**Background**

Doctors who take biopsies or ablate tumours under CT push a needle by hand toward a target they can't see. Hospitals want a puncture navigation robot. It plans the needle's path on the CT images and holds a guide on that path while the doctor pushes the needle in.

**Goals**

- Guide 18 gauge needles (at most 1.3 mm across, ISO 9626) to within 2 mm at 100 mm depth, then withdraw and leave the needle in place.
- Carry 5 kg at the tool face, 800 mm out from the positioner's mount, without tipping.
- Bear a 50 N push along the needle.
- Let two people on opposite sides read the images.
- Keep working for five minutes without mains. After a controller fault, one person must be able to clear the patient without tools, and nothing may drop.

**Constraints**

- 60 systems a year, at a making cost of about €40,000 each.
- The maker is a small builder of medical equipment. It can pay for a few aluminium mould tools but no steel ones, and its fitters place parts inside a frame by hand, up to 15 kg each.
- Whatever rolls must pass an 800 mm doorway with its castors at any angle, and stand no higher than 1,500 mm when parked. The whole system may weigh 200 kg.
- It must stand steady on floors with 4 mm dips.
- Handles take 200 N; any flap that opens takes 100 N at its edge.
- Supply: 230 V, 1,000 W in all.
- Tool face to ISO 9409-1-50-4-M6; monitors to VESA 100.
- IEC 60601-1 and 60601-1-2 apply. Surfaces are wiped with disinfectant. Parts at the needle go through a steam steriliser and hold little metal, which streaks CT images.

# The design

## What the reach asks of the shoulder and the floor

I size for more than the 800 mm asked: the arm stretched level with the tool pointing down. The flange is then 425 + 392 + 96 = 913 mm from the shoulder axis. With estimated link masses, the shoulder carries (7.9 × 0.21 + 3.3 × 0.62 + 1.4 × 0.83 + 1.4 × 0.90 + 1.5 × 0.91 + 5 × 0.913) × 9.81 = 118 Nm.

The same moment tries to tip the cart. A castor that trails inward moves its contact from 208 to 166 mm off the middle. I allow 100 kg for the arm cart and 64 kg for the planning cart, less than their pieces come to, which is the safe side for tipping. With the payload, the arm cart tips sideways at 105 × 9.81 × 0.166 = 171 Nm.

## Choices that shape the carts

| Question | Taken | Alternative | Why it loses |
|---|---|---|---|
| Axes | Six | Five, enough to aim a line | They can't also turn the cranked guide about the needle, to pass the patient and to back off the needle |
| Carts | Two | One | The monitors would stand in the arm's sweep, and some 190 kg would have to be parked at the table |
| Stability | 39 kg of ballast | Wider castors | For the same 171 Nm the stems go out to 306 mm, and with the pedals outward the cart is 853 mm wide: too wide for the door |
| Feet | Steady the cart, castors stay down | Lift it off the castors | The lever falls to 112 + 30 = 142 mm and the limit to 146 Nm, below the drive's 153 Nm peak |

Without ballast the cart tips at 66 × 9.81 × 0.166 = 107 Nm, less than the load. The ballast is three bars of 12.8 kg, which a fitter can place by hand.

Each foot stalls at its own current limit, (0.6 − 0.2) / 1.8 × 1,000 = 220 N. Four give 880 N against 981 N of cart, so with the arm parked all four can bear while the castors stay down. That leaves the castors only about 100 N, so it is to be tested. The feet reach 5 mm below floor level.

The planning cart has no ballast. Its castors stand 290 mm to the sides and 320 mm to front and rear of its middle, so that its handles bear 200 N. When two castors carry the whole cart, a leg's 12.7 mm plate sees 314 × 270 / 2,000 = 42 MPa. Each rear leg also has a foot that screws down by hand.

## Two joint sizes, three of each

Base, shoulder and elbow share one module, the wrist axes another. That gives 180 of each housing a year from one pattern, which serves the cost aim.

| | Large | Small |
|---|---|---|
| Need | 118 Nm at the shoulder | 20 Nm from 50 N at 0.39 m |
| Motor through the gear, continuous | 1.8 × 101 × 0.7 = 127 Nm | 0.3 × 101 × 0.7 = 21 Nm |
| Gear, mean / repeated peak | 140 / 204 Nm | 14 / 36 Nm |
| Joint rating / peak | 120 / 150 Nm | 14 / 28 Nm |
| Brake at the output | 2 × 101 = 202 Nm | 0.4 × 101 = 40 Nm |

The gear's crossed roller bearing carries the link. The rear rotor bearing locates the shaft, and the front one floats on a wave spring. A wire tube fixed to the output flange runs back through the hollow shaft. It carries the cables and turns the output encoder, so the board reads the true joint angle behind the gear.

Housings meet in spigots with radial screws under a rubber band, which leaves no screw heads to wipe round at the seams. A dowel clocks each spigot. A link tube's end seats by its collar alone: its spigot stops 0.3 mm short of the socket's floor, since it can't be trusted to seat on both.

## Letting go of the needle

The needle lies square to the last axis, where two slits cross: one in the clamp, one in a bush. Each slit is 1.35 mm wide and guides one way, over at least 14 mm. A quarter turn of the bush lines them up, and the guide backs off sideways. A ball detent holds both ends of the turn, and the plunger's nose in a groove stops it.

The clamp is PPSU and the bush acetal, so little metal lies near the needle. A union nut and a thumb screw free the guide for the steriliser. Two dowels locate the stem on its boss, one in a hole and one in a slot, so that a small error in their spacing can't jam them. At the cross-pin hole the clamp's shank sees 50 × 21 / 48 = 22 MPa.

## Freeing the patient

A 53 Wh battery backs the arm's 48 V supply. For a dead controller there is a yellow button with its own 24 V battery. While held, it raises the feet and feeds a second coil in the base brake. With the gate open and the needle clear of the slits, the arm swings aside about its upright axis and the cart rolls away. The other five brakes stay shut, so nothing drops. The red stop drops two relays, each of which alone cuts the arm and the feet.

## Pieces and how 60 systems a year decides them

| Pieces | Material | Process | What it asks of the shape |
|---|---|---|---|
| Joint housings, elbow, push handle | A356 | Sand cast; housings and elbow milled | 1.5° draft on housings and handle |
| Flanges, adapter plates, tube ends, arm base | 6061 | Turned, drilled in jigs | Round profiles |
| Link tubes | 6061 | Sawn drawn tube | Ends bored for plugs |
| Rotor shafts | 42CrMo4 | Turned, hardened, ground | Stepped seats |
| Guide stem, handle bars | 6061 | Milled from flat bar | Flat outlines |
| Frames | S235 | Plasma or laser cut plate, sawn tube, welded | Stock thicknesses |
| Joint caps, arm-cart leg covers | ABS | Moulded in aluminium tools | 1° draft |
| Side panels, fronts, worktop, belly pan | ABS | Vacuum formed | Open shells, bonded blocks |
| Collar, apron, front shell, planning-cart leg covers | ABS | Printed, painted | Bosses built in |
| Column | 6063 | Extruded | Screw corners in the profile |

The cost aim draws the line between moulding and printing. The arm cart's four leg covers are alike, 240 a year, and earn a tool. The planning cart's four are each trimmed differently, 60 a year of each, and are printed.

Motors, gears, brakes, encoders, castors, foot actuators, screw feet, supplies, computers and monitors are bought.

## Cables, assembly and service

Power and a two-wire bus run from board to board through the wire tubes and links. A large tube has a 12 mm bore; the fullest, at the base, holds three 2.2 mm wires and two of 1.2 mm. Travel is limited by software, without hard stops.

Joints are built on the bench and joined from the base out. Sheet edges are rounded before painting, since raw ones can cut a hand that wipes them. Frames are welded, then take feet, ballast and electrics; the arm and most shells follow. The arm cart's rear cover closes last; on the planning cart leg covers, screw feet, castors and monitors come after it. The leads of both rear covers hang in loops, so a cover can be set down 250 mm away. Under each joint cap a lever frees the brake for service; after that the stored turns must be confirmed.

## Verdicts

- **Needle size:** met; 1.35 mm slits for at most 1.3 mm.
- **Release:** to be tested; with 0.05 mm of play, the needle leaves freely only if the two slits line up well.
- **2 mm at 100 mm:** to be tested. A slit that guides over only 7 mm would let the thinnest needle, 1.2 mm, stray 0.15 / 7 × 100 = 2.1 mm. Clamp and bush therefore each guide over at least 14 mm, at the cost of a stiffer release. The thinnest needle then strays 0.15 / 14 × 100 = 1.1 mm each way, 1.5 mm with both slits together; whether the arm keeps within the other 0.5 mm is to be tested. That must also cover registering the arm to the CT images, for which the model has no device yet.
- **Reach:** met, 913 mm.
- **5 kg:** to be tested; on estimated masses the shoulder carries 118 of its 120 Nm with the tool down, and about 120 with it tilted out to 947 mm. If the links weigh more, software must keep 5 kg nearer to the 800 mm asked.
- **50 N along the needle:** to be tested. 20 Nm is above the wrist's 14 Nm rating but under its 28 Nm peak, so the gear, which sets that rating, suits only short pushes. The buyer has yet to say how long a push lasts; for long ones the wrist needs a larger gear.
- **No tipping under load:** to be tested in every direction; 171 against 118 Nm sideways.
- **Two viewers:** met, with monitors back to back.
- **Five minutes without mains:** to be tested. The arm cart has 53 Wh / 600 W = 5.3 minutes before losses; if losses take the 0.3, the battery must grow. The planning cart has a backup supply of its own, whose running time isn't settled and has to be worked out for 304 W.
- **Clearing the patient:** to be tested. The needle leaves only along the slits, and a swing across them would drag it. Which first move, of arm or cart, frees it in each pose has to be worked out before release.
- **Cost:** not costed; a priced parts list has to be set against the €40,000. Shared joint modules and few moulds serve it.
- **Hand-placed parts:** met for the ballast, 12.8 kg a bar.
- **Doorway:** met; 657 and 788 mm with pedals outward.
- **Height:** met, 1,355 mm.
- **Mass:** not shown, to be weighed. Steel and bought parts come to about 160 kg, castings, shells and cables to some 30 kg more. If that passes 200 kg, plates must get thinner.
- **Floor dips:** to be tested. The arm cart's feet reach 5 mm down. On its castors alone the planning cart could rock, so each of its two rear legs has a foot that screws down by hand, also to 5 mm below the floor and clear of the castor's swing. It is turned only until the cart stands still.
- **Handles, 200 N:** to be tested. With its brakes on, the planning cart tips at 64 × 9.81 × 0.282 / 0.789 = 224 N from front or rear, and at 64 × 9.81 × 0.252 / 0.789 = 200 N from the side, with nothing to spare: the door allows no wider stand. With castors only 212 mm to front and rear it would tip at 138 N. At the monitors' top edge it tips at 131 N from the front or 117 N from the side. That is to be checked against IEC 60601-1; until it is passed, the cart needs a "no pushing" sign, which isn't in the model yet, and is moved with brakes off. The arm cart tips at 100 × 9.81 × 0.166 / 0.767 = 212 N from the side. Handle strength is to be tested.
- **Flap, 100 N:** to be tested; each door stay takes 117 N.
- **1,000 W:** to be tested; 680 VA + 304 W leaves almost nothing for losses. Two transformers lose more than that, so the battery charges only while the arm rests; arm moves are held to 480 of the supply's 600 W.
- **Tool face, VESA 100:** met.
- **Standards, wiping, steriliser, CT streaks:** to be tested. The bus arrays clamp above the transceivers' steady limit, so discharge comes first. A steel cross pin and the plunger's spring remain in the clamp. Acetal ages sooner than PPSU in steam at 134 °C, so the bush needs a limit in cycles.

Details still open are decoupling at the encoder heads, the shunts' ground sense, solid pins on the safety board and the shut-off of the leg cover's mould. The first three have to be worked out in the boards' layouts, the last with the mould maker. The model that follows has none of them settled, and it can't be released without them.

design.py (build123d, millimetres) builds the pieces and their assembly, and ends with product, the parts list, where each made piece names the folder of its shop programs. Its other words: bodies: what moves as one, the first standing still; joins: how the copies of a body hold; joints: a tree, each at 0 in the pose drawn; stops: copies that meet at the end of a range; couples: gears, screws, belts and cables; followers: pushed along until they touch; cables: drawn only; order: each copy with the way it comes from, and how far; show: about six seconds of the product at work; yearly: how many are made in a year; spec: the ratings, loads, sizes and flows of such a product; drives: what moves each axis; tools: tool points with their payload. Part 1 of 6:

FILE: design.py
"""Percutaneous puncture navigation robot: an arm cart with six axes and a needle guide, and a planning cart with two monitors."""

import math
from collections import defaultdict, namedtuple
from functools import cache

from build123d import *


YEARLY = 60
EDGE = 0.5  # lead-in chamfer on turned edges
SLIP, CASTING_SLIP = 0.04, 0.1  # comes off a spigot that slides into a turned bore, or into a milled one
GRIP = 0.04  # added to a shaft that is pressed into a hub
BOND, BEARING_BOND = 0.06, 0.03  # play of a bonded round seat, and of a bearing held by retaining compound
SEAM = 0.6  # between neighbouring covers
FORMED_WALL, LIGHT_WALL, COVER_WALL, LAND = 2.9, 2.6, 2.5, 1  # formed shells, light ones, moulded and printed covers, and the narrowest face at their edges
PLATE, THICK_PLATE, PANEL, COVER = 12.7, 15.88, 4.76, 1.52  # stock steel
TUBE, TUBE_WALL, TUBE_R = 30, 2, 4  # square tube of both frames
PITCH = {3: 0.5, 4: 0.7, 5: 0.8, 6: 1, 8: 1.25, 10: 1.5, 12: 1.75}
CLEARANCE = {3: 3.4, 4: 4.5, 5: 5.5, 6: 6.6, 8: 9, 10: 11}
WAY_D = 26  # for a cable grommet
PILOT_D, BOSS_D = 3.4, 11  # for 4.2 mm tapping screws in plastic

# ---- Arm: links
SHOULDER_HEIGHT, UPPER_ARM, FOREARM, ELBOW_OFFSET, FLANGE_REACH = 162.5, 425, 392, 118, 88
POSE = {"base": 163, "shoulder": 23.5, "elbow": 138, "wrist 1": 128, "wrist 2": 97, "wrist 3": 0}
GEAR_RATIO, JOINT_SPEED, PAYLOAD = 100, 180, 5


class LARGE:
    """Joint module of base, shoulder and elbow. Origin where barrel and branch cross; +Z to the cap, +X along the branch."""

    name, size = "Large", 25
    d, out, branch = 119, 63, 72
    top_z, top_slope = 38, 17  # slanted top of the barrel, under the cap
    cap_z, cap_edge = 61, 9
    spigot_d, spigot, band, band_wall = 108, 12, 1, 3  # output spigot and the socket that takes it
    m, out_screws, gear_screws = 4, 10, 8
    radial_length, flange_length, gear_length = 12, 16, 35  # of those screws
    gear_d, spline_d, spline_bore, gear_pcd, out_pcd = 110, 85, 64, 101, 75  # strain wave unit, size 25
    ring_z, hat_z, plate_z, seat_z, wave_z = -50, -29, -26, -22, (-59, -47)
    stator_d, stator_bore, stator_z = 85, 52, (-19, 5)
    bearing, journal_d, bearing_d, bearing_w, race_d = 6805, 25, 37, 7, 28.8
    shaft_d, shaft_bore, tube_d, tube_bore = 28, 19, 15, 12
    tube_bearing, tube_seal, shaft_seal = (21, 4), (21, 3), (32, 4)  # outside diameter and width
    floor, room_d, brake_d, encoder_d, pillar_r = 16, 110, 66, 40, 42  # room for the electronics
    window_d, window_x, window_z, lead_at, lead_d = 50, 45.5, 10, (-18, 33), 6  # wire ways
    board_d, board_flat = 102, 40
    sockets = {"branch": (27, 0), "tube": (0, -30), "motor": (2, 33)}
    plugs = {"branch": "Bus socket", "tube": "Bus socket", "motor": "Large motor socket"}
    link_d, link_wall, collar, plug, plug_bore = 106, 3, 6, 20, 90  # the link tube that fits this branch
    rated, peak = 120, 150


class SMALL:
    """Joint module of the three wrist axes."""

    name, size = "Small", 14
    d, out, branch = 76, 47, 49
    top_z, top_slope = 29, 23
    cap_z, cap_edge = 56, 8
    spigot_d, spigot, band, band_wall = 67, 9, 0.8, 2
    m, out_screws, gear_screws = 3, 8, 8
    radial_length, flange_length, gear_length = 10, 12, 25
    gear_d, spline_d, spline_bore, gear_pcd, out_pcd = 70, 50, 36, 63, 43  # strain wave unit, size 14
    ring_z, hat_z, plate_z, seat_z, wave_z = -39, -26, -24, -21, (-43.5, -35.5)
    stator_d, stator_bore, stator_z = 50, 30, (-19, 1)
    bearing, journal_d, bearing_d, bearing_w, race_d = 6802, 15, 24, 5, 17.9
    shaft_d, shaft_bore, tube_d, tube_bore = 17, 11, 8, 6
    tube_bearing, tube_seal, shaft_seal = (12, 3.5), (12, 3), (21, 3)
    floor, room_d, brake_d, encoder_d, pillar_r = 10, 68, 40, 25, 27.5
    window_d, window_x, window_z, lead_at, lead_d = 28, 28, 6, (-14, 20), 5
    board_d, board_flat = 65, 24
    sockets = {"branch": (17, 0), "tube": (0, -21), "motor": (2, 20)}
    plugs = {"branch": "Bus socket", "tube": "Wrist bus socket", "motor": "Motor socket"}
    link_d, link_wall, collar, plug, plug_bore = 76, 3, 3, 16, 52
    rated, peak = 14, 28


JOINT_GAP, GLIDE_T = 1, 0.7  # between a housing and the next link, and the PTFE ring that floats in it
LIP, GEAR_PILOT, FLANGE_RECESS, BAND_STRETCH = 2, 1.5, 2.5, 0.02
BRAKE_H, BRAKE_EAR, ENCODER_T, AIR_GAP = 12, 3, 2.5, 0.5
BOARD_T, BOARD_PILLAR, CAP_PILLAR, PILLAR_ANGLES = 1.6, 15, 10, (60, 180, 300)
ENCODER_HUB, SET_SCREW, SET_SCREW_TURN = 6, 4, 145  # the output encoder comes off by a set screw, which frees the board
TUBE_FLAT, TUBE_STOP = 0.3, 1  # the wire tube's flat for that screw, and the lips of flange and encoder hub that its ends bear on
PRELOAD_ROOM, BRAKE_DISC, BRAKE_LEVER_TURN = 1.5, (8, 10), 215  # fitted height of the wave spring; the disc's faces above the floor; hand release
BRAKE_LEVER, LEVER_GAP, LEVER_TAB = (8, 2), 1.5, 10  # the release lever's width and thickness; it passes the board's edge and stands above it
SEAM_PIN, LINK_PIN, LINK_SKIM = (4, 10), (4, 8), 0.5  # dowels that clock each spigot and each tube end; bored out of a tube's wall
TUBE_END_GAP = 0.3  # from a tube end's spigot to the socket's floor, so that the collar alone seats
GASKET_W, END_WINDING = 2, 1.5
SOCKET_H, SOCKET_PAIRS = 12, {"Bus socket": 2, "Wrist bus socket": 3, "Motor socket": 3, "Large motor socket": 4}  # socket with its plug in
CAST_DRAFT, MOULD_DRAFT = 1.5, 1
CAP_WALL, CAP_PLAY, CAP_TILT, CAP_SEAT, CAP_WELL = 2, 0.3, 6, 2.5, 6.6
CAP_RIMS = {"Base cap": (23, 25), "Arm cap": (34, 17), "Wrist cap": (24, 23)}  # height at the axis, slope
ELBOW_BRANCH, ELBOW_DOME, ELBOW_WALL, ELBOW_CORE, ELBOW_SIDE_CORE = 70, 14, 5.5, 100, 58
BASE_D, BASE_T, BASE_PCD, BASE_BORE, BASE_PIN = 149, 12, 132, 100, 8  # arm base: four M8 and two dowels on 132

# ---- Tool, measured along the last axis from the wrist's centre
ISO_D, ISO_PCD, ISO_PILOT, ISO_PIN, ISO_STEP = 63, 50, 31.5, 6, 6  # ISO 9409-1-50-4-M6
FLANGE_HOLLOW, FLANGE_WAY, TOOL_SOCKET_AT = 38, 20, 64
RING_GROOVE, FLANGE_GROOVE_AT, BOSS_GROOVE_AT = (1.6, 0.5), 72, 155  # width and depth of the grooves round flange and stem boss
LIGHT_D = 79
LIGHT_PLAY = 0.2  # the light ring stands back from the flange's face, so the coupling seats on metal
COUPLING_D, COUPLING_CONE, COUPLING_NOSE_D, COUPLING_END, BUTTON_AT = 68, (121, 131), 50, 145, 113
COUPLING_COLLAR = (76, 7)  # against the light ring
NUT_THREAD, NUT_PITCH, NUT_AF, NUT_SPAN, NUT_RELIEF = 36, 1.5, 41, (134, 151), 3
BOSS_PILOT, BOSS_FLANGE, BOSS_NECK, BOSS_END, BOSS_DEPTH = 20, (33, 3), 30, 162, 14
KEY_PIN, KEY_AT, STEM_PIN_AT = 3, 13.5, 9.5  # one dowel clocks the boss on its pilot; two, pressed into the stem, locate it on the boss, one in a slot and one in a hole
STEM_T, STEM_ROUND, STEM_ROOT, STEM_W = 22, 8, 28, 21
STEM_KNEE, STEM_ANGLE, STEM_DROP = 186, 35, 106
HEAD_H, HEAD_END, THUMB_AT = 30, 372, 356
CLAMP_SHANK, CLAMP_DEPTH, CLAMP_D, CLAMP_END, NEEDLE_AT = 10, 24, 32, 402, 390  # so wide that clamp and bush each guide the needle over 14 mm
BUSH_D, BUSH_LENGTH, BUSH_HEAD, BUSH_SEAT, BUSH_FUNNEL, DRILL_POINT = 8, 12.4, (14, 5), 3, 5.3, 118  # the drill's cone under the bush leads the needle's point on
NEEDLE_SLIT, SLIT_PAST = 1.35, 0.9  # for an 18 gauge needle (ISO 9626: 1.3 at most); each gauge has its clamp and bush. Each slit guides one way and runs on past the axis
CLAMP_SLOT, CLAMP_CHEEK, GATE_TURN = 2.5, 2, 90  # the slits of bush and clamp cross on the needle; a quarter turn lines them up and frees it
PLUNGER, PLUNGER_BALL, PLUNGER_DROP, DIMPLE = (3, 6), 1.5, 9.8, (1.2, 0.6)  # detent of the bush, shut and open
GATE_GROOVE_W, GATE_GROOVE_D, PLUNGER_GAP = 3.175, 6, 0.2  # the plunger's nose runs in a quarter-turn groove, which keeps the bush in and stops it both ways
CROSS_PIN, CROSS_PIN_SINK, KEY_SLOT, KEY_SLOT_DEPTH = 20, 3, 3.03, 5  # the clamp's cross pin lies in a slot in the stem's end
PORT_PITCH, PORT_SPOT, PORT_NOSE = 1, (11, 0.5), (2, 9)  # M8 x 1 sensor socket, IEC 61076-2-104, on a spot face; the thread for its plug or cap
TOOL_BOARD_D, TOOL_BOARD_WAY, TOOL_BOARD_SCREWS, BOARD_SPACER = 37, 5, ((0, -14), (0, 14)), 2
TOOL_PLUGS = {"bus": (12, 0), "port": (-12, 5.5), "ring": (-12, -4.5)}

# ---- Arm cart
ARM_Y, MOUNT_Z = -113, 727
CASTOR_AT, FOOT_AT = (208, 248), (112, 130)
FLOOR_Z, BODY_Z = 142, 206
BODY_HALF, BAND_HALF, FRONT_Y, FRONT_R = 130, 85, -168, 70
# Edges of the flat flank, as (a point, the way it faces, how far its bevel runs out); then the corner radii on the flat and at the bevel's foot
FLANK = {"bottom": ((0, 190), -90, 0), "rear": ((158, 460), 0, 20), "slope": ((158, 460), 19.5, 20), "facet": ((52, 716), 45, 36), "top": ((52, 716), 90, 64), "front": ((-147, 526), 168, 70)}
FLANK_RADII = ((0, 0), (20, 24), (12, 14), (14, 22), (38, 56), (0, 0))
APRON_CROWN = ((-231, 523), 171)  # the apron's middle line
CHIN_START, APRON_DROP, CHIN_DROP, CHIN_FORWARD, CHIN_BULGE = 45, 66, 130, 13, 19  # along the leaning front
PANEL_FRONT_Y, PANEL_KNEE_Z = -86, 500
GROOVE_X, GROOVE_END, GROOVE_W, GROOVE_DEPTH = 112, (73, 715), 1.587, 0.9  # the seam round each flank is a routed groove
VENTS = {"columns": (26, 86), "length": 53, "width": 4, "rows": 6, "z": 245, "step": 16}
BUTTON_X, BUTTON_YS, BUTTON_D, BEZEL_W, BEZEL_T = 98, (-79, -44, -9), 19, 28, 1
STOP_X, STOP_Y, STOP_HOLE = 62, 60, 22.3
STOP_PAD, STOP_RIB = (42, 5), ((36, 42), (14, 64))  # take a slam on the stop button down to the arm plate
COLLAR_R, COLLAR_TOP, COLLAR_BACK, COLLAR_CHAMFER = 79, 822, -20, 10
GRIP_Z, GRIP_H, GRIP_DEPTH, APRON_SEAM_Z = 648, 22, 14, 700
BASE_LIP, LIP_POCKET = (82, 243), (55, 198, 216, 9)  # half width, top; half width, bottom, top, depth
LEG = {"tip": 38, "tip_half": 40, "root": -190, "root_half": 52, "corner": 18, "side": 24, "tip_top": 45, "root_top": 55, "bevel": 35}
LEG_BOSSES, LEG_BOSS_D, LEG_DROP, LEG_TIP = (-48, -98), 8.5, 2, 26
UPRIGHTS = {"front": (36, -108), "rear": (36, 46.8)}
BULKHEAD_Z, BULKHEAD_HALF, REAR_HALF, FIX_X = (236, 690), 121, 92, 114
FRONT_BLOCK_ZS, REAR_BLOCK_ZS, SHELL_BOSS_ZS, PILLAR_ZS, PILLAR_X = (295, 630), (360, 490), (255, 430), (218, 452), 72
BLOCK = (24, 30, 22)  # bonded block on a formed panel
RING_BOSSES = ((28, 154), (121, 22))
APRON_SCREWS, COLLAR_BOSSES, HANDLE_SCREWS = (20, -174), (56, 4), (2, 26)
BALLAST, BALLAST_BARS, BALLAST_Y, BALLAST_BOLTS = (220, 100, 75), 3, -19, 70  # keeps the cart on its feet with the rated load at full reach
HANDLE = {"stem": 32, "start": -14, "bar_y": 316, "bar": 26, "half": 192, "sweep": 30, "h": 36, "edge": 7}
HANDLE_BLOCK = (50, 22, -12, 56)  # width, height, front, rear
COVER_TOP_Z, COVER_FLANGE, COVER_POST, COVER_POST_AT = 716, (12, 15), 16, (60, 674)  # depth of its flanges and their distance from its ends; posts under its top
FOOT_MOTOR, SLEEVE_D, SLEEVE_Z, RAM_D, PAD_D, PAD_T, SOLE_T, FOOT_EARS = 48, 45, 52, 30, 62, 7, 2, 32
FOOT_WAY_PLAY = 1.5  # all round each foot's gearbox, in the plasma-cut floor plate
FOOT_RISE, FOOT_PRESS = 35, 5  # the stroke above the floor, and past it for a dip; each foot stops at its own set load, and the castors stay down
SUPPLY_AT, CHOPPER_AT = {"Supply 48 V": (45, 555), "Battery unit": (-55, 465), "Supply 24 V": (-55, 601)}, (55, 421)  # on the front bulkhead, seen from behind
TRANSFORMER_Z, CONTROLLER_Z, SAFETY_Z, RELEASE_BATTERY_AT = 267, 535, 395, (-53, 629)  # on the rear bulkhead, seen from behind
SAFETY_BOARD, SAFETY_T, SAFETY_HOLES = (150, 90), 2, (140, 80)
COVER_PILLAR, DESK_PILLAR, SAFETY_PILLAR = 110, 35, 10
SAFETY_PLUGS = {"48 V": (57, 38.5), "arm": (-2, 36), "chopper": (-17, 36), "24 V": (-59, 36), "stop": (66, 15), "controller": (-64, 3), "release": (-66, -22),
                "foot 2": (-52, -38), "foot 4": (-22, -38), "foot 3": (22, -38), "foot 1": (52, -38), "fan": (0, -38)}
POLE_PITCH = {"48 V": (-7.2, 0), "arm": (0, 5), "chopper": (0, 5.5), "24 V": (5.08, 0), "release": (-3, 0)}  # from minus to plus: XT60, XT30, Mini-Fit, MSTB, Micro-Fit
EARTH_STUDS, DESK_EARTH_XS, COVER_EARTH, LUG = ((84, 322), (84, 338)), (-50, -25), (39, 16), (0.8, 9, 10)  # the first stud takes the inlet's earth alone; a lug's thickness, reach and height
FAN_AT, INLET_AT, LINK_AT = (0, 300), (-40, 392), (40, 392)  # on the rear cover, the sockets above the transformer
INLET_CUT, INLET_DEPTH, LINK_HOLE = (28, 47), 55, 24  # IEC 60320 C14 module, network socket
FANS = {"Fan": {"size": 80, "bore": 76, "hub": 34, "pitch": 71.5}, "Desk fan": {"size": 120, "bore": 116, "hub": 44, "pitch": 105}}  # standard square frames
GRILLE = {"width": 4.5, "step": 8, "length": 60, "bar": 4}  # slots over a fan; rows that would be longer have a bar in the middle
CHEVRON_SLANT = 45


class BIG_CASTOR:
    name, wheel_d, tread, gap, trail, height, neck_d = "Large", 125, 20, 34, 42, FLOOR_Z, 50
    chevrons = (78, 108)  # grooves round its nose


class LITTLE_CASTOR:
    name, wheel_d, tread, gap, trail, height, neck_d = "Small", 100, 21, 30, 38, 122, 46
    chevrons = ()


# ---- Planning cart, about its own middle
DESK_AT, DESK_TURN, DESK_CASTOR_AT = (-780, -606), 81, (290, 320)  # the castors stand so far out that the handles bear 200 N
DESK_FLOOR_Z, DESK_BODY_Z, DESK_EAVES, DESK_TOP = LITTLE_CASTOR.height, 205, 808, 840
DESK_HALF, DESK_SIDE_FRONT, DESK_REAR, DESK_CORNER, SIDE_CORNER_R = 161, -150, 156, 22, 45
FRONT_ARC_R, FRONT_DRAFT = 400, 1.2
LOW_FRONT, DOOR_FRONT, BROW_FRONT, BROW_HALF = -199, -217, -224, 157
RECESS_DEPTH = 10
RECESS = {"rear": ((120, 0), 0, 25), "top": ((0, 752), 90, 30), "front": ((-230, 0), 180, 0), "bottom": ((92, 368), -74, 46)}  # point, facing, width of its slope
WAIST = DESK_HALF - RECESS_DEPTH
FRONTS = {  # rows of (height, half width, middle of the front)
    "Base front": ((135, DESK_HALF, LOW_FRONT), (204.5, DESK_HALF, LOW_FRONT)),
    "Lower front": ((DESK_BODY_Z, DESK_HALF, LOW_FRONT), (286, DESK_HALF, LOW_FRONT), (338, WAIST, -188), (361, WAIST, -199)),
    "Chin": ((361.5, WAIST, -199), (424, WAIST, DOOR_FRONT), (446, WAIST, DOOR_FRONT)),
    "Front cover": ((450, WAIST, DOOR_FRONT), (722, WAIST, DOOR_FRONT), (742, BROW_HALF, BROW_FRONT), (761.5, BROW_HALF, BROW_FRONT)),
    "Brow": ((764, BROW_HALF, BROW_FRONT), (807.5, BROW_HALF, BROW_FRONT)),
}
BROW_RETURN = -102
SCOOP_FLOOR = -180  # finger scoop in the lower front; then the edges of its floor, as (point, facing, slope of its wall)
SCOOP = (((0, 312), 270, 0.9), ((56, 312), -24, 0.9), ((0, 330), 90, 0.3), ((-56, 312), 204, 0.9))
TAB, TAB_R = (38, 743, 758), 7  # the door's latch: half width, bottom, top
DOOR_EDGE, DOOR_GAP = -172, 1.5  # the door ends at its corners, between two fixed jambs
DOOR_AXIS, DOOR_SWING, DOOR_PAD_Y, DOOR_SCREW_X, DOOR_STIFFENERS = (-208.5, 455), 90, -200, 22, (470, 712)  # it folds down
LEAF_T, KNUCKLE_D, HINGE_HALF, HINGE_SCREW_Y, SILL = 3, 8, 30, -186, (90, -198)  # its hinge; half width and front of the sill
STAY_X, STAY_T, STAY_RADII, STAY_HOOK, STAY_PLAY = 117, 3.04, (119, 141), 15, 3  # two quadrants about the hinge; open, their hooks bear behind the bulkhead
STAY_BLOCK, STAY_AT, STAY_SCREWS, STAY_FOOT_W = (16, 100), (-163, 580), 40, 16  # the block's width and height; the middle of the stay's foot on it
PAWL, PAWL_TRAVEL = (10, (-211.5, -204), (751, 770)), 7  # catches behind the brow's rib: half width, depth, height
KEYBOARD, POCKET_H, POCKET_TOP, POCKET_SCREWS, USB_AT = (200, 130, 14), 50, 656, (40, 648), (67, 676)  # behind the door
RIB_H, RIB_HALF, RIB_SCREW_X, RIB_PLAY = 14, 131, 124, 0.2  # bonded ribs behind the fronts
RIBS = {"Base front": (170,), "Lower front": (232, 268), "Chin": (436,), "Front cover": (490, 670), "Brow": (773,)}
DESK_VENTS = {"columns": (-65, 22), "length": 76, "width": 4, "rows": 6, "z": 232, "step": 12.5}
WORKTOP_INSET, TRAY = 25, (110, -150, 10, 5)  # tray: half width, front, rear, depth
TUB = {"half": 126, "front": -190, "nose": 75, "notch": (84, -144), "shoulder": -128, "rear": 139, "pillar": 55, "draft": 3}  # its front corners are notched round the castors
TUB_PILLARS = ((0, -140), (0, 112))
DESK_LEG = {**LEG, "root": -305, "root_half": 54, "tip_top": 42, "root_top": 60}
DESK_LEG_BOSSES = ((-48, 0), (-185, 0))
SCREW_FOOT_X, SCREW_FOOT = -140, (50, 20, 35, 160)  # along the rear legs, clear of the castors' swing; the pad's diameter, bottom and top, and the stud's top, when raised
DESK_UPRIGHTS = {"front": (100, -118), "rear": (100, 99.8)}
TOP_PLATE_Z, SHELF_Z, FLOOR_WAY = 800, 400, (-89, 40)
RAIL_ZS, RAIL_H, BRACKET_START = (366, 780), 36, 58  # heights of the rail and of the two handle brackets; where those begin
FLOOR_VENTS = ((-100, -35, 46, 90), (100, -8, 46, 144))  # the transformer's heat rises out of the pan: x, y, width, length
DESK_BLOCK_ZS, DESK_PILLAR_X, DESK_PILLAR_DROP, WORKTOP_BOSSES = (402, 692), 125, -11, ((100, 55), (45, -170))
BAR = {"half": 140, "h": 26, "t": 18, "straight": 100, "turn": 30, "bend": 70, "edge": 5, "z": 789, "posts": 72, "front": -264, "rear": 227.5}
POST_D, POST_BORE = 16, 7
HOOK_X, HOOK_ZS, HOOK = -135, (408, 522), {"post": 68, "d": 12, "up": 40, "down": 10, "w": 22, "t": 8}
HOOK_FOOT, HOOK_SCREWS = (14, 40, 22, 36), (-13, 13)  # width, length, height at its ends and at the post
HOOD, HOOD_AT, HOOD_WALL = (100, 40, 115), (-90, 283), 6
COLUMN, COLUMN_Y, COLUMN_TOP, COLUMN_R, COLUMN_WALL, COLUMN_PORTS, COLUMN_CAP = (80, 50), 115, 1280, 12, 6, (30, 15), 3
BOOT_T, BOOT_TOP, BOOT_SLOPE, INSERT = 9, 951, 17, (60, 2, 1100, 16)  # insert: width, thickness, top, corner
MONITOR, MONITOR_Z, MONITOR_BACK = (480, 292, 20), 1209, (430, 250, 44)
PLUG_BAY, PLUG_BAY_Z = (220, 40, 32), 1125  # in the monitor's back; the sockets face along it from both ends
VESA, VESA_PLATE, VESA_SCREWS = 100, 120, 30  # VESA 100, M4
TOP_WAY_Y = COLUMN_Y  # up into the column
COLUMN_WAY, COLUMN_WAY_ZS = 32, (PLUG_BAY_Z, 1032)  # the plugs of the front and the rear monitor pass these before the split grommets go in
SWING = {"pivot": (0, 166), "elbow": (-205, 168), "head": (0, 172), "plate_y": 202, "z": 970, "screws": 62}
SWING_WAY, SWING_WAY_D = ((0, 166, 1032), (0, 166, 970), (-205, 168, 1010), (-205, 168, 1062), (-95, 171, 1174), (-65, 172, 1144)), 13  # its cable channel, over the swivels' axes


# ---------------------------------------------------------------- features that many pieces share

Holes = namedtuple("Holes", "places d depth thread sink ream fine", defaults=(0, 0, False, 0))  # each place has +Z out of the hole; thread: its length; fine: its pitch, if not coarse
DOWN, UP = (Align.CENTER, Align.CENTER, Align.MAX), (Align.CENTER, Align.CENTER, Align.MIN)
CUT, KEEP = Mode.SUBTRACT, Mode.INTERSECT
FACING = {"+x": Rot(0, 90, 0), "-x": Rot(0, -90, 0), "+y": Rot(-90, 0, 0), "-y": Rot(90, 0, 0), "+z": Rot(0, 0, 0), "-z": Rot(180, 0, 0)}


def sin(degrees):
    return math.sin(math.radians(degrees))


def cos(degrees):
    return math.cos(math.radians(degrees))


def tan(degrees):
    return math.tan(math.radians(degrees))


def facing(way, points):
    return [Pos(*p) * FACING[way] for p in points]


def pair(x, *rest):
    return [(-x, *rest), (x, *rest)]


def corners(x, y, *rest):
    return pair(x, -y, *rest) + pair(x, y, *rest)


def circle_of(pcd, count, z, first=0):
    return [(pcd / 2 * cos(first + k * 360 / count), pcd / 2 * sin(first + k * 360 / count), z) for k in range(count)]


def clear(places, m, depth, sink=0):
    return Holes(places, CLEARANCE[m], depth, sink=sink)


def tapped(places, m, length):
    """Blind, drilled three pitches deeper than its thread."""
    return Holes(places, m, length + 3 * PITCH[m], thread=length)


def tapped_through(places, m, depth):
    return Holes(places, m, depth, thread=depth)


def drill(*patterns):
    for h in patterns:
        with Locations(*h.places):
            Cylinder(h.d / 2, h.thread or h.depth, align=DOWN, mode=CUT)
            if h.depth > h.thread > 0:
                Cylinder((h.d - PITCH[h.d]) / 2, h.depth, align=DOWN, mode=CUT)
            if h.sink:
                with Locations((0, 0, (h.d - h.sink) / 2)):
                    Cone(h.d / 2, h.sink / 2 + 0.2, (h.sink - h.d) / 2 + 0.2, align=UP, mode=CUT)


def peg(d, z0, z1, at=(0, 0), mode=Mode.ADD):
    """Of that diameter at z0, and with a mould's draft wider toward z1."""
    radii = [d / 2, d / 2 + abs(z1 - z0) * tan(MOULD_DRAFT)]
    with Locations((*at, min(z0, z1))):
        Cone(*(radii if z1 > z0 else radii[::-1]), abs(z1 - z0), align=UP, mode=mode)


def rod(d, z0, z1, at=(0, 0), mode=Mode.ADD):
    with Locations((*at, min(z0, z1))):
        Cylinder(d / 2, abs(z1 - z0), align=UP, mode=mode)


def block(x, y, z, mode=Mode.ADD):
    with Locations((sum(x) / 2, sum(y) / 2, sum(z) / 2)):
        Box(abs(x[1] - x[0]), abs(y[1] - y[0]), abs(z[1] - z[0]), mode=mode)


def outline(points, plane=Plane.XY):
    """A closed outline through (u, v) or (u, v, corner radius)."""
    with BuildSketch() as sketch:
        area = sum(a[0] * b[1] - b[0] * a[1] for a, b in zip(points, [*points[1:], points[0]]))
        Polygon(*[p[:2] for p in (points if area > 0 else points[::-1])], align=None)
        for u, v, radius in (p for p in points if len(p) == 3 and p[2] > 0):
            fillet(sketch.vertices().sort_by_distance((u, v, 0))[0], radius)
    return plane * sketch.sketch


def rounded(w, h, r, plane=Plane.XY):
    return outline([(-w / 2, -h / 2, r), (w / 2, -h / 2, r), (w / 2, h / 2, r), (-w / 2, h / 2, r)], plane)


def meeting(edges):
    """The corners between neighbouring edges, each given as (a point, the way it faces, how far it is moved that way)."""
    lines = [(cos(a), sin(a), p[0] * cos(a) + p[1] * sin(a) + moved) for p, a, moved in edges]
    return [((c * e - f * b) / (a * e - d * b), (a * f - d * c) / (a * e - d * b)) for (a, b, c), (d, e, f) in zip(lines, lines[1:] + lines[:1])]


def broken(profile, edge=EDGE):
    """A turned profile of (diameter, z), outside upward and bore downward, with its square outer corners chamfered."""
    points = [Vector(d / 2, z) for d, z in profile]
    out = []
    for a, b, c in zip(points[-1:] + points, points, points[1:] + points[:1]):
        u, v = b - a, c - b
        size = min(edge, u.length / 3, v.length / 3)
        square = b.X > 0 and u.normalized().cross(v.normalized()).Z > 0.99 and size >= 0.15
        out += [b - u.normalized() * size, b + v.normalized() * size] if square else [b]
    return [(round(2 * p.X, 3), round(p.Y, 3)) for p in out]


def section(profile):
    return outline([(d / 2, z) for d, z in profile], Plane.XZ)


def hoop(od, bore, z0, z1):
    return [(bore, z0), (od, z0), (od, z1), (bore, z1)]


def make_turned(profile, *patterns):
    with BuildPart() as piece:
        revolve(section(profile))
        drill(*patterns)
    return piece.part


def make_plate(shape, thickness, *patterns):
    with BuildPart() as plate:
        extrude(shape, thickness)
        drill(*patterns)
    return plate.part


def mirrored(part):
    with BuildPart() as other:
        add(part.mirror(Plane.YZ))
    return other.part


def slots(vents, plane):
    with BuildSketch() as sketch:
        with Locations(*[(y, vents["z"] + row * vents["step"]) for y in vents["columns"] for row in range(vents["rows"])]):
            SlotOverall(vents["length"], vents["width"])
    return plane * sketch.sketch


# ---------------------------------------------------------------- arm: housings and caps


def mouth_z(m):
    return JOINT_GAP - m.out


def step_d(m):
    return m.d - 2 * m.band


def branch_r(m):
    return m.d / 2 - 0.2


def front_bearing_z(m):
    return m.seat_z - LIP - m.bearing_w


def rear_bearing_z(m):
    return m.floor - LIP - m.bearing_w


def board_z(m):
    return m.floor + BRAKE_EAR + BOARD_PILLAR


def branch_socket(m):
    return Pos(m.branch, 0, 0) * FACING["+x"]


def radial(m, socket, d):
    """Places of the screws round a socket, whose origin is the middle of its face."""
    return [socket * Rot(0, 0, (k + 0.5) * 360 / m.out_screws) * Pos(d / 2, 0, -m.spigot / 2) * FACING["+x"] for k in range(m.out_screws)]


def radial_head_d(m):
    return step_d(m) - 0.6


def socket_holes(m, socket):
    return clear(radial(m, socket, step_d(m)), m.m, (step_d(m) - m.spigot_d) / 2 + 0.5, sink=2.24 * m.m + 0.6)


def seam_pin_place(m, socket, d):
    return socket * Pos(d / 2, 0, -m.spigot / 2) * FACING["+x"]


def socket_pin_hole(m, socket):
    return Holes([seam_pin_place(m, socket, step_d(m))], SEAM_PIN[0], (step_d(m) - m.spigot_d) / 2 + 0.5, ream=True)


def cut_socket(m, socket):
    """The bore for a spigot, the step for the seal band, the countersunk screw holes and the dowel's hole."""
    bore = [(0, -m.spigot), (m.spigot_d, -m.spigot), (m.spigot_d, -EDGE), (m.spigot_d + 2 * EDGE, 0), (0, 0)]
    add([make_turned(p).moved(socket) for p in (bore, hoop(m.d + 4, step_d(m), -m.spigot, 0))], mode=CUT)
    drill(socket_holes(m, socket), socket_pin_hole(m, socket))


def gear_points(m, z):
    return circle_of(m.gear_pcd, m.gear_screws, z, 180 / m.gear_screws)


def pillar_points(m, z):
    return [(m.pillar_r * cos(a), m.pillar_r * sin(a), z) for a in PILLAR_ANGLES]


def lead_point(m, inward, z):
    """On the radius that the motor's leads come up by."""
    return tuple(Vector(*m.lead_at, z) - Vector(*m.lead_at).normalized() * inward)


def housing_holes(m):
    """Threads for gear and pillars, and the lead way, which reaches from over the end winding to outside the brake."""
    gear = tapped(facing("-z", gear_points(m, m.seat_z)), m.m, m.gear_length - (m.seat_z - m.ring_z) + 1.5)
    return gear, tapped(facing("+z", pillar_points(m, m.floor)), 3, 6), Holes(facing("+z", [lead_point(m, m.lead_d / 2, m.floor)]), 2 * m.lead_d, m.floor - m.stator_z[1] + 1)


def housing_bores(m):
    """From the mouth inward, as (diameter, the z where it ends): gear, stator, winding, rear bearing, shaft."""
    return [(m.gear_d, m.seat_z), (m.stator_d, m.stator_z[1]), (m.stator_d - 10, rear_bearing_z(m)), (m.bearing_d + BEARING_BOND, m.floor - LIP), (m.bearing_d - 3, m.floor)]


def housing_skin(m, stock=0):
    """Barrel and branch as cast; the mould parts in their common plane."""
    r = m.d / 2 + 1
    with BuildPart() as skin:
        rod(m.d, mouth_z(m) - stock, m.cap_z + 10)
        side = outline([(-r - 10, -2 * r), (r + 10, -2 * r), *[(x, m.top_z + x * tan(m.top_slope)) for x in (r + 10, -r - 10)]], Plane.XZ)
        extrude(side, r, both=True, taper=CAST_DRAFT, mode=KEEP)
        with Locations(FACING["+x"]):
            Cylinder(branch_r(m), m.branch + stock, align=UP)
    return skin.part


def make_housing(m):
    with BuildPart() as housing:
        add(housing_skin(m))
        for d, z in housing_bores(m):
            rod(d, mouth_z(m), z, mode=CUT)
        revolve(section([(0, mouth_z(m)), (m.gear_d + 2 * EDGE, mouth_z(m)), (m.gear_d, mouth_z(m) + EDGE), (0, mouth_z(m) + EDGE)]), mode=CUT)
        rod(m.room_d, m.floor, 2 * m.cap_z, mode=CUT)
        cut_socket(m, branch_socket(m))
        drill(Holes(facing("+x", [(m.branch, 0, m.window_z)]), m.window_d, m.branch - m.window_x), *housing_holes(m))
    return housing.part


def cap_skin(m, inset):
    with BuildPart() as skin:
        peg(m.d + 2 * (CAP_PLAY + CAP_WALL - inset) - 0.4, m.cap_z + 8, -m.d / 4)
        split(bisect_by=Plane(Pos(0, 0, m.cap_z - inset) * Rot(0, -CAP_TILT, 0)), keep=Keep.BOTTOM)
        fillet(skin.faces().sort_by(Axis.Z)[-1].edges(), m.cap_edge - inset)
    return skin.part


def cap_seat_z(m):
    return board_z(m) + BOARD_T + CAP_PILLAR


def cap_room(m):
    with BuildPart() as room:
        add(cap_skin(m, CAP_WALL))
        for x, y, z in pillar_points(m, cap_seat_z(m)):
            peg(CAP_WELL + 3, z, 2 * m.cap_z, (x, y), CUT)
        if m is LARGE:  # the rim follows the branch
            with Locations(FACING["+x"]):
                Cylinder(m.d / 2 + CAP_PLAY, m.branch, align=UP)
            split(bisect_by=Plane.XY.offset(-m.d / 4))
    return room.part


def cap_rim(name):
    height, slope = CAP_RIMS[name]
    return Plane(Pos(0, 0, height) * Rot(0, -slope, 0))


def make_cap(m, name):
    """Its skirt laps the housing, over the gasket."""
    with BuildPart() as cap:
        add(cap_skin(m, 0))
        add(cap_room(m), mode=CUT)
        split(bisect_by=cap_rim(name))
        for x, y, z in pillar_points(m, cap_seat_z(m)):  # screw wells
            rod(CLEARANCE[3], z, z + CAP_SEAT, (x, y), CUT)
            peg(CAP_WELL, z + CAP_SEAT, 2 * m.cap_z, (x, y), CUT)
    return cap.part


def make_cap_gasket(m, name):
    """A bead that fills the gap inside the cap's rim."""
    with BuildPart() as band:
        with Locations(cap_rim(name)):
            Box(2 * m.d, 2 * m.d, GASKET_W, align=UP)
        if m is LARGE:
            with Locations(FACING["+x"]):
                Cylinder(m.d / 2 + 1, m.branch, align=UP)
    with BuildPart() as gasket:
        add(cap_room(m))
        add(cap_skin(m, CAP_WALL / 2), mode=KEEP)
        rod(m.d, -m.d, m.d, mode=CUT)
        with Locations(FACING["+x"]):
            Cylinder(branch_r(m), m.branch, align=UP, mode=CUT)
        add(band.part, mode=KEEP)
        split(bisect_by=cap_rim(name).offset(0.1))
    return gasket.part


ELBOW_FACE = ELBOW_OFFSET - LARGE.out
ELBOW_SOCKETS = ((LARGE, Pos(0, 0, ELBOW_FACE)), (SMALL, Pos(ELBOW_BRANCH, 0, 0) * FACING["+x"]))


def elbow_body(d, top, side_d, side_end, neck=None):
    """A domed barrel with a side branch; neck: (diameter, from where) if it narrows at its mouth."""
    with BuildPart() as body:
        with BuildSketch(Plane.XZ):
            with BuildLine():
                RadiusArc((0, ELBOW_DOME - d / 2), (d / 2, ELBOW_DOME), -d / 2)
                mouth = [(d / 2, neck[1] - 8), (neck[0] / 2, neck[1]), (neck[0] / 2, top)] if neck else [(d / 2, top)]
                Polyline((d / 2, ELBOW_DOME), *mouth, (0, top), (0, ELBOW_DOME - d / 2))
            make_face()
        revolve()
        add(body.part.rotate(Axis.Z, 180), mode=Mode.REPLACE)
        with Locations(FACING["+x"]):
            Cylinder(side_d / 2, side_end, align=UP)
    return body.part


def elbow_core(prints=0):
    return elbow_body(LARGE.d - 2 * ELBOW_WALL, ELBOW_FACE + prints, ELBOW_SIDE_CORE, ELBOW_BRANCH + prints, (ELBOW_CORE, ELBOW_FACE - LARGE.spigot - 4))


def make_elbow():
    with BuildPart() as elbow:
        add(elbow_body(LARGE.d, ELBOW_FACE, SMALL.d, ELBOW_BRANCH))
        add(elbow_core(1), mode=CUT)
        for m, socket in ELBOW_SOCKETS:
            cut_socket(m, socket)
    return elbow.part


# ---------------------------------------------------------------- arm: what turns and seals inside a joint, all


def flange_end_z(m):
    return -m.out - m.spigot


def output_ring_z(m):
    return board_z(m) + BOARD_T + ENCODER_T + AIR_GAP


def tube_span(m):
    return flange_end_z(m) + FLANGE_RECESS + TUBE_STOP, output_ring_z(m) + ENCODER_T + ENCODER_HUB - TUBE_STOP


def flange_profile(m):
    end, face, seat = flange_end_z(m), mouth_z(m), tube_span(m)[0]
    recess, pilot = m.out_pcd - 4 * m.m, m.spline_bore - SLIP
    return broken([(recess, end), (m.spigot_d - CASTING_SLIP, end), (m.spigot_d - CASTING_SLIP, face), (pilot, face), (pilot, face + GEAR_PILOT), (m.tube_d, face + GEAR_PILOT),
                   (m.tube_d, seat), (m.tube_d - TUBE_STOP, seat), (m.tube_d - TUBE_STOP, seat - TUBE_STOP), (recess, seat - TUBE_STOP)])  # the lip stands back from the wires


def flange_screw_places(m):
    return facing("-z", circle_of(m.out_pcd, m.out_screws, flange_end_z(m) + m.m + 0.5))


def flange_holes(m):
    """Counterbores, screw holes, and the radial threads between them."""
    mouths = facing("-z", circle_of(m.out_pcd, m.out_screws, flange_end_z(m)))
    return Holes(mouths, 2 * m.m, m.m + 0.5), clear(mouths, m.m, m.spigot + JOINT_GAP), tapped(radial(m, Pos(0, 0, -m.out), m.spigot_d), m.m, m.radial_length - 2)


def flange_pin_hole(m):
    return Holes([seam_pin_place(m, Pos(0, 0, -m.out), m.spigot_d)], SEAM_PIN[0], SEAM_PIN[1] - 3, ream=True)


def make_output_flange(m):
    return make_turned(flange_profile(m), *flange_holes(m), flange_pin_hole(m))


def shaft_seal_z(m):
    return front_bearing_z(m) - PRELOAD_ROOM - LIP - m.shaft_seal[1]


def adapter_profile(m):
    """The front bearing slides in it against the wave spring; the shaft seal sits on the gear's side of the lip."""
    seat, hub, lip, rim = front_bearing_z(m) - PRELOAD_ROOM, m.bearing_d + 6, m.journal_d + 3, m.gear_d - CASTING_SLIP
    seal, bore = m.shaft_seal[0], m.bearing_d + BEARING_BOND
    return broken([(seal, shaft_seal_z(m)), (hub, shaft_seal_z(m)), (hub, m.plate_z), (rim, m.plate_z), (rim, m.seat_z), (bore, m.seat_z), (bore, seat), (lip, seat), (lip, seat - LIP), (seal, seat - LIP)])


def adapter_holes(m):
    return clear(facing("+z", gear_points(m, m.seat_z)), m.m, m.seat_z - m.plate_z)


def make_adapter_plate(m):
    return make_turned(adapter_profile(m), adapter_holes(m))


def rotor_span(m):
    return m.stator_z[0] + 2, m.stator_z[1] - 2


def shaft_end_z(m):
    return m.floor + BRAKE_H + AIR_GAP + ENCODER_T


def shaft_seats(m):
    """From the front, as (diameter, from, to): wave generator, bearing, rotor, collar, shoulder, bearing, brake, encoder."""
    hub, journal, collar = m.journal_d - 1, m.journal_d + 0.01, rotor_span(m)[1]
    marks = (*m.wave_z, m.seat_z - LIP, collar, collar + 2, rear_bearing_z(m), m.floor + 1, m.floor + BRAKE_DISC[1], shaft_end_z(m))
    return list(zip((hub + GRIP, journal, m.shaft_d, m.shaft_d + 4, m.shaft_d, journal, hub + GRIP, hub - BOND), marks, marks[1:]))


def shaft_bores(m):
    """Seats in its ends, as (diameter, from, to): the wire tube's seal, and its bearing."""
    return [(m.tube_seal[0], m.wave_z[0], m.wave_z[0] + m.tube_seal[1]), (m.tube_bearing[0] + BEARING_BOND, shaft_end_z(m) - m.tube_bearing[1], shaft_end_z(m))]


def shaft_profile(m, stock=0):
    """With stock on the seats that are ground."""
    seats = shaft_seats(m)
    if stock:  # the seats of brake and encoder are turned as one
        seats[-2:] = [(*seats[-2][:2], seats[-1][2])]
    steps = [(d + 2 * stock * (d < m.shaft_d), z) for d, *span in seats for z in span]
    (seal, front, seal_floor), (bearing, bearing_floor, rear) = [(d - 2 * stock, *span) for d, *span in shaft_bores(m)]
    return broken([(seal, front), *steps, (bearing, rear), (bearing, bearing_floor), (m.shaft_bore, bearing_floor), (m.shaft_bore, seal_floor), (seal, seal_floor)], 0.3)


def make_rotor_shaft(m):
    return make_turned(shaft_profile(m))


def tube_seats(m):
    """As (diameter, from, to): pressed into the flange; then through seal and bearing."""
    (low, high), step = tube_span(m), mouth_z(m) + GEAR_PILOT
    return [(m.tube_d + GRIP, low, step), (m.tube_d - 0.01, step, high)]


def make_wire_tube(m):
    """Brings the flange's angle back to the output encoder."""
    low, high = tube_span(m)
    with BuildPart() as tube:
        revolve(section([(m.tube_bore, low), *[(d, z) for d, *span in tube_seats(m) for z in span], (m.tube_bore, high)]))
        block((m.tube_d / 2 - TUBE_FLAT, m.tube_d), (-m.tube_d, m.tube_d), (high - ENCODER_HUB, high), CUT)
    return tube.part


def glide_profile(m):
    return hoop(m.d - 1, m.spigot_d + 0.2, 0, GLIDE_T)


def make_glide_ring(m):
    return make_turned(glide_profile(m))


def band_profile(m):
    """As cut, before it is stretched into its groove."""
    bore = round((1 - BAND_STRETCH) * step_d(m), 1)
    return hoop(bore + 2 * m.band_wall, bore, 0.3 - m.spigot, -0.2)


def make_seal_band(m):
    return make_turned(band_profile(m))


def board_holes(m):
    """(x, y, diameter): wire tube, motor leads, pillars."""
    return [(0, 0, m.tube_d + 2), (*m.lead_at, m.lead_d), *[(x, y, 3.2) for x, y, _ in pillar_points(m, 0)]]


def make_drive_board(m):
    with BuildPart() as board:
        with BuildSketch():
            Circle(m.board_d / 2)
            split(bisect_by=Plane.YZ.offset(m.board_flat), keep=Keep.BOTTOM)
            for x, y, d in board_holes(m):
                with Locations((x, y)):
                    Circle(d / 2, mode=CUT)
        extrude(amount=BOARD_T)
    return board.part


# ---------------------------------------------------------------- arm: base and link tubes

BASE_H, BASE_BARREL = SHOULDER_HEIGHT - LARGE.out, LARGE.d - 0.6
BASE_BOLTS, BASE_PINS = circle_of(BASE_PCD, 4, BASE_T, 45), circle_of(BASE_PCD, 2, BASE_T, 90)
BASE_PROFILE = broken([(BASE_BORE, 0), (BASE_D, 0), (BASE_D, BASE_T), (BASE_BARREL, BASE_T), (BASE_BARREL, BASE_H - LARGE.spigot), (step_d(LARGE), BASE_H - LARGE.spigot),
                       (step_d(LARGE), BASE_H), (LARGE.spigot_d, BASE_H), (LARGE.spigot_d, BASE_H - LARGE.spigot), (BASE_BORE, BASE_H - LARGE.spigot)])
BASE_HOLES = clear(facing("+z", BASE_BOLTS), 8, BASE_T), Holes(facing("+z", BASE_PINS), BASE_PIN + 0.1, BASE_T), socket_holes(LARGE, Pos(0, 0, BASE_H)), socket_pin_hole(LARGE, Pos(0, 0, BASE_H))
LINK_LENGTH = {LARGE: UPPER_ARM - 2 * (LARGE.branch + LARGE.collar), SMALL: FOREARM - ELBOW_BRANCH - SMALL.branch - 2 * SMALL.collar}


def make_arm_base():
    return make_turned(BASE_PROFILE, *BASE_HOLES)


def link_seat_d(m):
    return m.link_d - 2 * (m.link_wall - LINK_SKIM)


def tube_end_profile(m):
    spigot, plug, top = m.spigot_d - CASTING_SLIP, link_seat_d(m) - 2 * BOND, m.collar + m.plug
    collar = [(m.d, m.collar / 2), (m.d - m.collar, m.collar)] if m.d > m.link_d else [(m.d, m.collar)]
    return broken([(m.plug_bore, TUBE_END_GAP - m.spigot), (spigot, TUBE_END_GAP - m.spigot), (spigot, 0), (m.d, 0), *collar, (plug, m.collar), (plug, top), (plug - 6, top), (plug - 6, m.collar), (m.plug_bore, 0)])


def link_pin_places(d, z):
    return [Rot(0, 0, turn) * Pos(d / 2, 0, z) * FACING["+x"] for turn in (0, 180)]


def tube_end_holes(m):
    """One jig drills them all, so the dowels of socket and tube lie in one plane."""
    wall = (m.spigot_d - m.plug_bore) / 2 + 0.2
    return (tapped_through(radial(m, Pos(), m.spigot_d), m.m, wall), Holes([seam_pin_place(m, Pos(), m.spigot_d)], SEAM_PIN[0], wall, ream=True),
            Holes(link_pin_places(link_seat_d(m), m.collar + m.plug / 2), LINK_PIN[0], m.link_wall + 1, ream=True))


def make_tube_end(m):
    return make_turned(tube_end_profile(m), *tube_end_holes(m))


def link_profile(m):
    """Drawn tube, bored at both ends for the plugs."""
    length, seat, bore, depth = LINK_LENGTH[m], link_seat_d(m), m.link_d - 2 * m.link_wall, m.plug + 1
    end = [(seat + 2 * EDGE, 0), (seat, EDGE), (seat, depth), (bore, depth + LINK_SKIM)]
    return [end[0], (m.link_d, 0), (m.link_d, length), *[(d, length - z) for d, z in end], *end[:0:-1]]

def link_holes(m):
    return Holes([place for z in (m.plug / 2, LINK_LENGTH[m] - m.plug / 2) for place in link_pin_places(m.link_d, z)], LINK_PIN[0], m.link_wall, ream=True)


def make_link_tube(m):
    return make_turned(link_profile(m), link_holes(m))


# ---------------------------------------------------------------- tool: origin at the wrist's centre, +Z out along the last axis, +X the way the guide is cranked

TOOL_SOCKET = Pos(0, 0, SMALL.out) * FACING["-z"]
ISO_POINTS = circle_of(ISO_PCD, 4, FLANGE_REACH, 45)
SOCKET_FLOOR, LIGHT_AT = SMALL.out + SMALL.spigot, FLANGE_REACH - ISO_STEP
HOLLOW_FLOOR = LIGHT_AT - 4
TOOL_FLANGE_PROFILE = broken([
    (SMALL.spigot_d, SMALL.out), (step_d(SMALL), SMALL.out), (step_d(SMALL), SOCKET_FLOOR), (SMALL.d, SOCKET_FLOOR), (SMALL.d, LIGHT_AT), (ISO_D, LIGHT_AT), (ISO_D, FLANGE_REACH),
    (ISO_PILOT, FLANGE_REACH), (ISO_PILOT, LIGHT_AT), (FLANGE_WAY, LIGHT_AT), (FLANGE_WAY, HOLLOW_FLOOR), (FLANGE_HOLLOW, HOLLOW_FLOOR), (FLANGE_HOLLOW, SOCKET_FLOOR), (SMALL.spigot_d, SOCKET_FLOOR)])
PORT_SPOT_FACE = Holes(facing("-x", [(-SMALL.d / 2, 0, TOOL_SOCKET_AT)]), *PORT_SPOT)
TOOL_PORT = PORT_SPOT_FACE.places[0] * Pos(0, 0, -PORT_SPOT[1])
ISO_PIN_AT = (ISO_PCD / 2, 0, FLANGE_REACH)
TOOL_FLANGE_HOLES = (
    socket_holes(SMALL, TOOL_SOCKET), tapped(facing("+z", ISO_POINTS), 6, 11), Holes(facing("+z", [ISO_PIN_AT]), ISO_PIN, 7, ream=True),
    tapped_through([TOOL_PORT], 8, (SMALL.d - FLANGE_HOLLOW) / 2)._replace(fine=PORT_PITCH), Holes(facing("+y", [(0, ISO_D / 2, LIGHT_AT + 3)]), 2.5, (ISO_D - ISO_PILOT) / 2 + 0.2),
    tapped_through(facing("+z", [(*p, LIGHT_AT) for p in TOOL_BOARD_SCREWS]), 3, LIGHT_AT - HOLLOW_FLOOR), socket_pin_hole(SMALL, TOOL_SOCKET))


def ring_groove(d, z):
    width, depth = RING_GROOVE
    return hoop(d + 2, d - 2 * depth, z, z + width)


def make_tool_flange():
    with BuildPart() as flange:
        revolve(section(TOOL_FLANGE_PROFILE))
        revolve(section(ring_groove(SMALL.d, FLANGE_GROOVE_AT)), mode=CUT)
        drill(PORT_SPOT_FACE, *TOOL_FLANGE_HOLES)
    return flange.part


TOOL_BOARD = Pos(0, 0, HOLLOW_FLOOR - BOARD_SPACER) * FACING["-z"]
TOOL_BOARD_HOLES = [(0, 0, TOOL_BOARD_WAY), *[(*p, 3.2) for p in TOOL_BOARD_SCREWS]]


def make_tool_board():
    return make_turned(hoop(TOOL_BOARD_D, TOOL_BOARD_WAY, 0, BOARD_T), *[Holes(facing("+z", [(x, y, BOARD_T)]), d, BOARD_T) for x, y, d in TOOL_BOARD_HOLES[1:]])


COUPLING_SEAT, COUPLING_WAY = FLANGE_REACH + 12, 20  # under its screws' heads; its bore
COUPLING_PROFILE = broken([
    (COUPLING_WAY, FLANGE_REACH - 1.5), (ISO_PILOT - SLIP, FLANGE_REACH - 1.5), (ISO_PILOT - SLIP, FLANGE_REACH), (COUPLING_COLLAR[0], FLANGE_REACH),
    (COUPLING_COLLAR[0], FLANGE_REACH + COUPLING_COLLAR[1]), (COUPLING_D, FLANGE_REACH + COUPLING_COLLAR[1]), (COUPLING_D, COUPLING_CONE[0]),
    (COUPLING_NOSE_D, COUPLING_CONE[1]), (NUT_THREAD, COUPLING_CONE[1]), (NUT_THREAD, COUPLING_END - 1.2), (NUT_THREAD - 2.4, COUPLING_END), (BOSS_PILOT, COUPLING_END)])
THREAD_RELIEF = hoop(NUT_THREAD + 2, NUT_THREAD - 2.4, COUPLING_CONE[1], COUPLING_CONE[1] + NUT_RELIEF)
GUIDE_BUTTON = Pos(-COUPLING_D / 2, 0, BUTTON_AT) * FACING["-x"]
COUPLING_WELLS = Holes(facing("+z", [(x, y, COUPLING_CONE[1]) for x, y, _ in ISO_POINTS]), 11, COUPLING_CONE[1] - COUPLING_SEAT)
COUPLING_HOLES = (
    clear(facing("-z", ISO_POINTS), 6, COUPLING_SEAT - FLANGE_REACH + 0.5), Holes(facing("-z", [ISO_PIN_AT]), ISO_PIN + 0.1, 7),
    Holes(facing("+z", [(KEY_AT, 0, COUPLING_END)]), KEY_PIN, 6.5, ream=True), Holes([GUIDE_BUTTON], 12, (COUPLING_D - COUPLING_WAY) / 2 + 2.5, ream=True))


def make_coupling():
    with BuildPart() as coupling:
        revolve(section(COUPLING_PROFILE))
        revolve(section(THREAD_RELIEF), mode=CUT)
        drill(COUPLING_WELLS, *COUPLING_HOLES)
    return coupling.part


NUT_LIP, NUT_BLANK = COUPLING_END + BOSS_FLANGE[1], 46
NUT_PROFILE = [(NUT_THREAD, NUT_SPAN[0]), (NUT_BLANK - 3, NUT_SPAN[0]), (NUT_BLANK, NUT_SPAN[0] + 1.5), (NUT_BLANK, NUT_SPAN[1] - 3), (NUT_BLANK - 6, NUT_SPAN[1]), (BOSS_NECK + 0.3, NUT_SPAN[1]),
               (BOSS_NECK + 0.3, NUT_LIP), (NUT_THREAD + 0.4, NUT_LIP), (NUT_THREAD + 0.4, NUT_LIP - NUT_RELIEF), (NUT_THREAD, NUT_LIP - NUT_RELIEF)]


def make_union_nut():
    with BuildPart() as nut:
        revolve(section(NUT_PROFILE))
        with BuildSketch(Plane.XY.offset(NUT_SPAN[0])):
            RegularPolygon(NUT_AF / 2, 6, major_radius=False)
        extrude(amount=NUT_SPAN[1] - NUT_SPAN[0], mode=KEEP)
    return nut.part


BOSS_START, BOSS_SEAT = COUPLING_END - BOSS_DEPTH, COUPLING_END + 4
BOSS_PROFILE = broken([(14, BOSS_START), (BOSS_PILOT - SLIP, BOSS_START), (BOSS_PILOT - SLIP, COUPLING_END), (BOSS_FLANGE[0], COUPLING_END), (BOSS_FLANGE[0], NUT_LIP), (BOSS_NECK, NUT_LIP),
                       (BOSS_NECK, BOSS_END), (CLEARANCE[8], BOSS_END), (CLEARANCE[8], BOSS_SEAT), (14, BOSS_SEAT)])
STEM_PINS = pair(STEM_PIN_AT, 0, BOSS_END)
BOSS_HOLES = Holes(facing("+z", STEM_PINS[1:]), KEY_PIN, 5, ream=True)
BOSS_KEYWAY = (1, 2.2)  # run and depth of the slot for the coupling's dowel: it clocks, and leaves the centring to the pilot


def make_stem_boss():
    with BuildPart() as boss:
        revolve(section(BOSS_PROFILE))
        revolve(section(ring_groove(BOSS_NECK, BOSS_GROOVE_AT)), mode=CUT)
        with BuildSketch(Plane.XY.offset(COUPLING_END)), Locations((KEY_AT, 0)):
            SlotCenterToCenter(BOSS_KEYWAY[0], KEY_SLOT)
        extrude(amount=BOSS_KEYWAY[1], mode=CUT)
        with BuildSketch(Plane.XY.offset(BOSS_END - 5)), Locations(STEM_PINS[0][:2]):  # for the stem's other dowel
            SlotCenterToCenter(BOSS_KEYWAY[0], KEY_SLOT)
        extrude(amount=5, mode=CUT)
        drill(BOSS_HOLES)
    return boss.part


def stem_outline():
    """The guide from the side, as (crank, reach, corner radius): its upper edge outward, then its lower edge back."""
    knee, slant, end = (0, STEM_KNEE), -STEM_ANGLE, ((0, HEAD_END), 90, 0)
    upper = meeting([((-STEM_ROOT / 2, 0), 180, 0), (knee, 180 + slant, STEM_W / 2), ((STEM_DROP - HEAD_H / 2, 0), 180, 0), end])[:2]
    lower = meeting([((STEM_DROP + HEAD_H / 2, 0), 0, 0), (knee, slant, STEM_W / 2), ((STEM_ROOT / 2, 0), 0, 0), end])[:2]
    return [(-STEM_ROOT / 2, BOSS_END), (*upper[0], 30), (*upper[1], 14), (STEM_DROP - HEAD_H / 2, HEAD_END), (STEM_DROP + HEAD_H / 2, HEAD_END), (*lower[0], 20), (*lower[1], 36), (STEM_ROOT / 2, BOSS_END)]


THUMB_PLACE = Pos(STEM_DROP - HEAD_H / 2, 0, THUMB_AT) * FACING["-x"]
STEM_HOLES = (tapped(facing("-z", [(0, 0, BOSS_END)]), 8, 14), Holes(facing("-z", STEM_PINS), KEY_PIN, 5, ream=True),
              tapped_through([THUMB_PLACE], 4, HEAD_H / 2 - 3), Holes(facing("+z", [(STEM_DROP, 0, HEAD_END)]), CLAMP_SHANK, CLAMP_DEPTH + 1, ream=True))


def make_guide_stem():
    with BuildPart() as stem:
        extrude(outline(stem_outline(), Plane.XZ), STEM_T / 2, both=True)
        rims = stem.faces().filter_by(Plane.XZ).edges()
        fillet([e for e in rims if BOSS_END + 0.1 < e.center().Z < HEAD_END - 0.1], STEM_ROUND)
        block((STEM_DROP - HEAD_H, STEM_DROP + HEAD_H), (-KEY_SLOT / 2, KEY_SLOT / 2), (HEAD_END - KEY_SLOT_DEPTH, HEAD_END), CUT)
        drill(*STEM_HOLES)
    return stem.part


CLAMP_PLACE, CLAMP_FLAT = Pos(STEM_DROP, 0, 0), 1
CLAMP_PROFILE = broken([(0, HEAD_END - CLAMP_DEPTH), (CLAMP_SHANK - SLIP, HEAD_END - CLAMP_DEPTH), (CLAMP_SHANK - SLIP, HEAD_END), (CLAMP_D - 5, HEAD_END), (CLAMP_D - 5, HEAD_END + 5), (CLAMP_D, HEAD_END + 9),
                        (CLAMP_D, CLAMP_END - 6), (CLAMP_D - 4, CLAMP_END - 2), (CLAMP_D - 10, CLAMP_END), (0, CLAMP_END)])
NEEDLE_PLACE = Pos(-CLAMP_D / 2, 0, NEEDLE_AT) * FACING["-x"]
BUSH_PLACE = NEEDLE_PLACE * Pos(0, 0, -BUSH_SEAT) * Rot(0, 0, -GATE_TURN)  # shut
CLAMP_SPOT = Holes(facing("-x", [(-CLAMP_SHANK / 2, 0, THUMB_AT)]), 5, CLAMP_FLAT)
CLAMP_STEP = NEEDLE_AT - BUSH_HEAD[0] / 2 - 0.5  # where the flat under the bush's head begins
CROSS_PIN_HOLE = Holes(facing("-x", [(-CLAMP_SHANK / 2, 0, HEAD_END - CROSS_PIN_SINK)]), KEY_PIN, CLAMP_SHANK, ream=True)
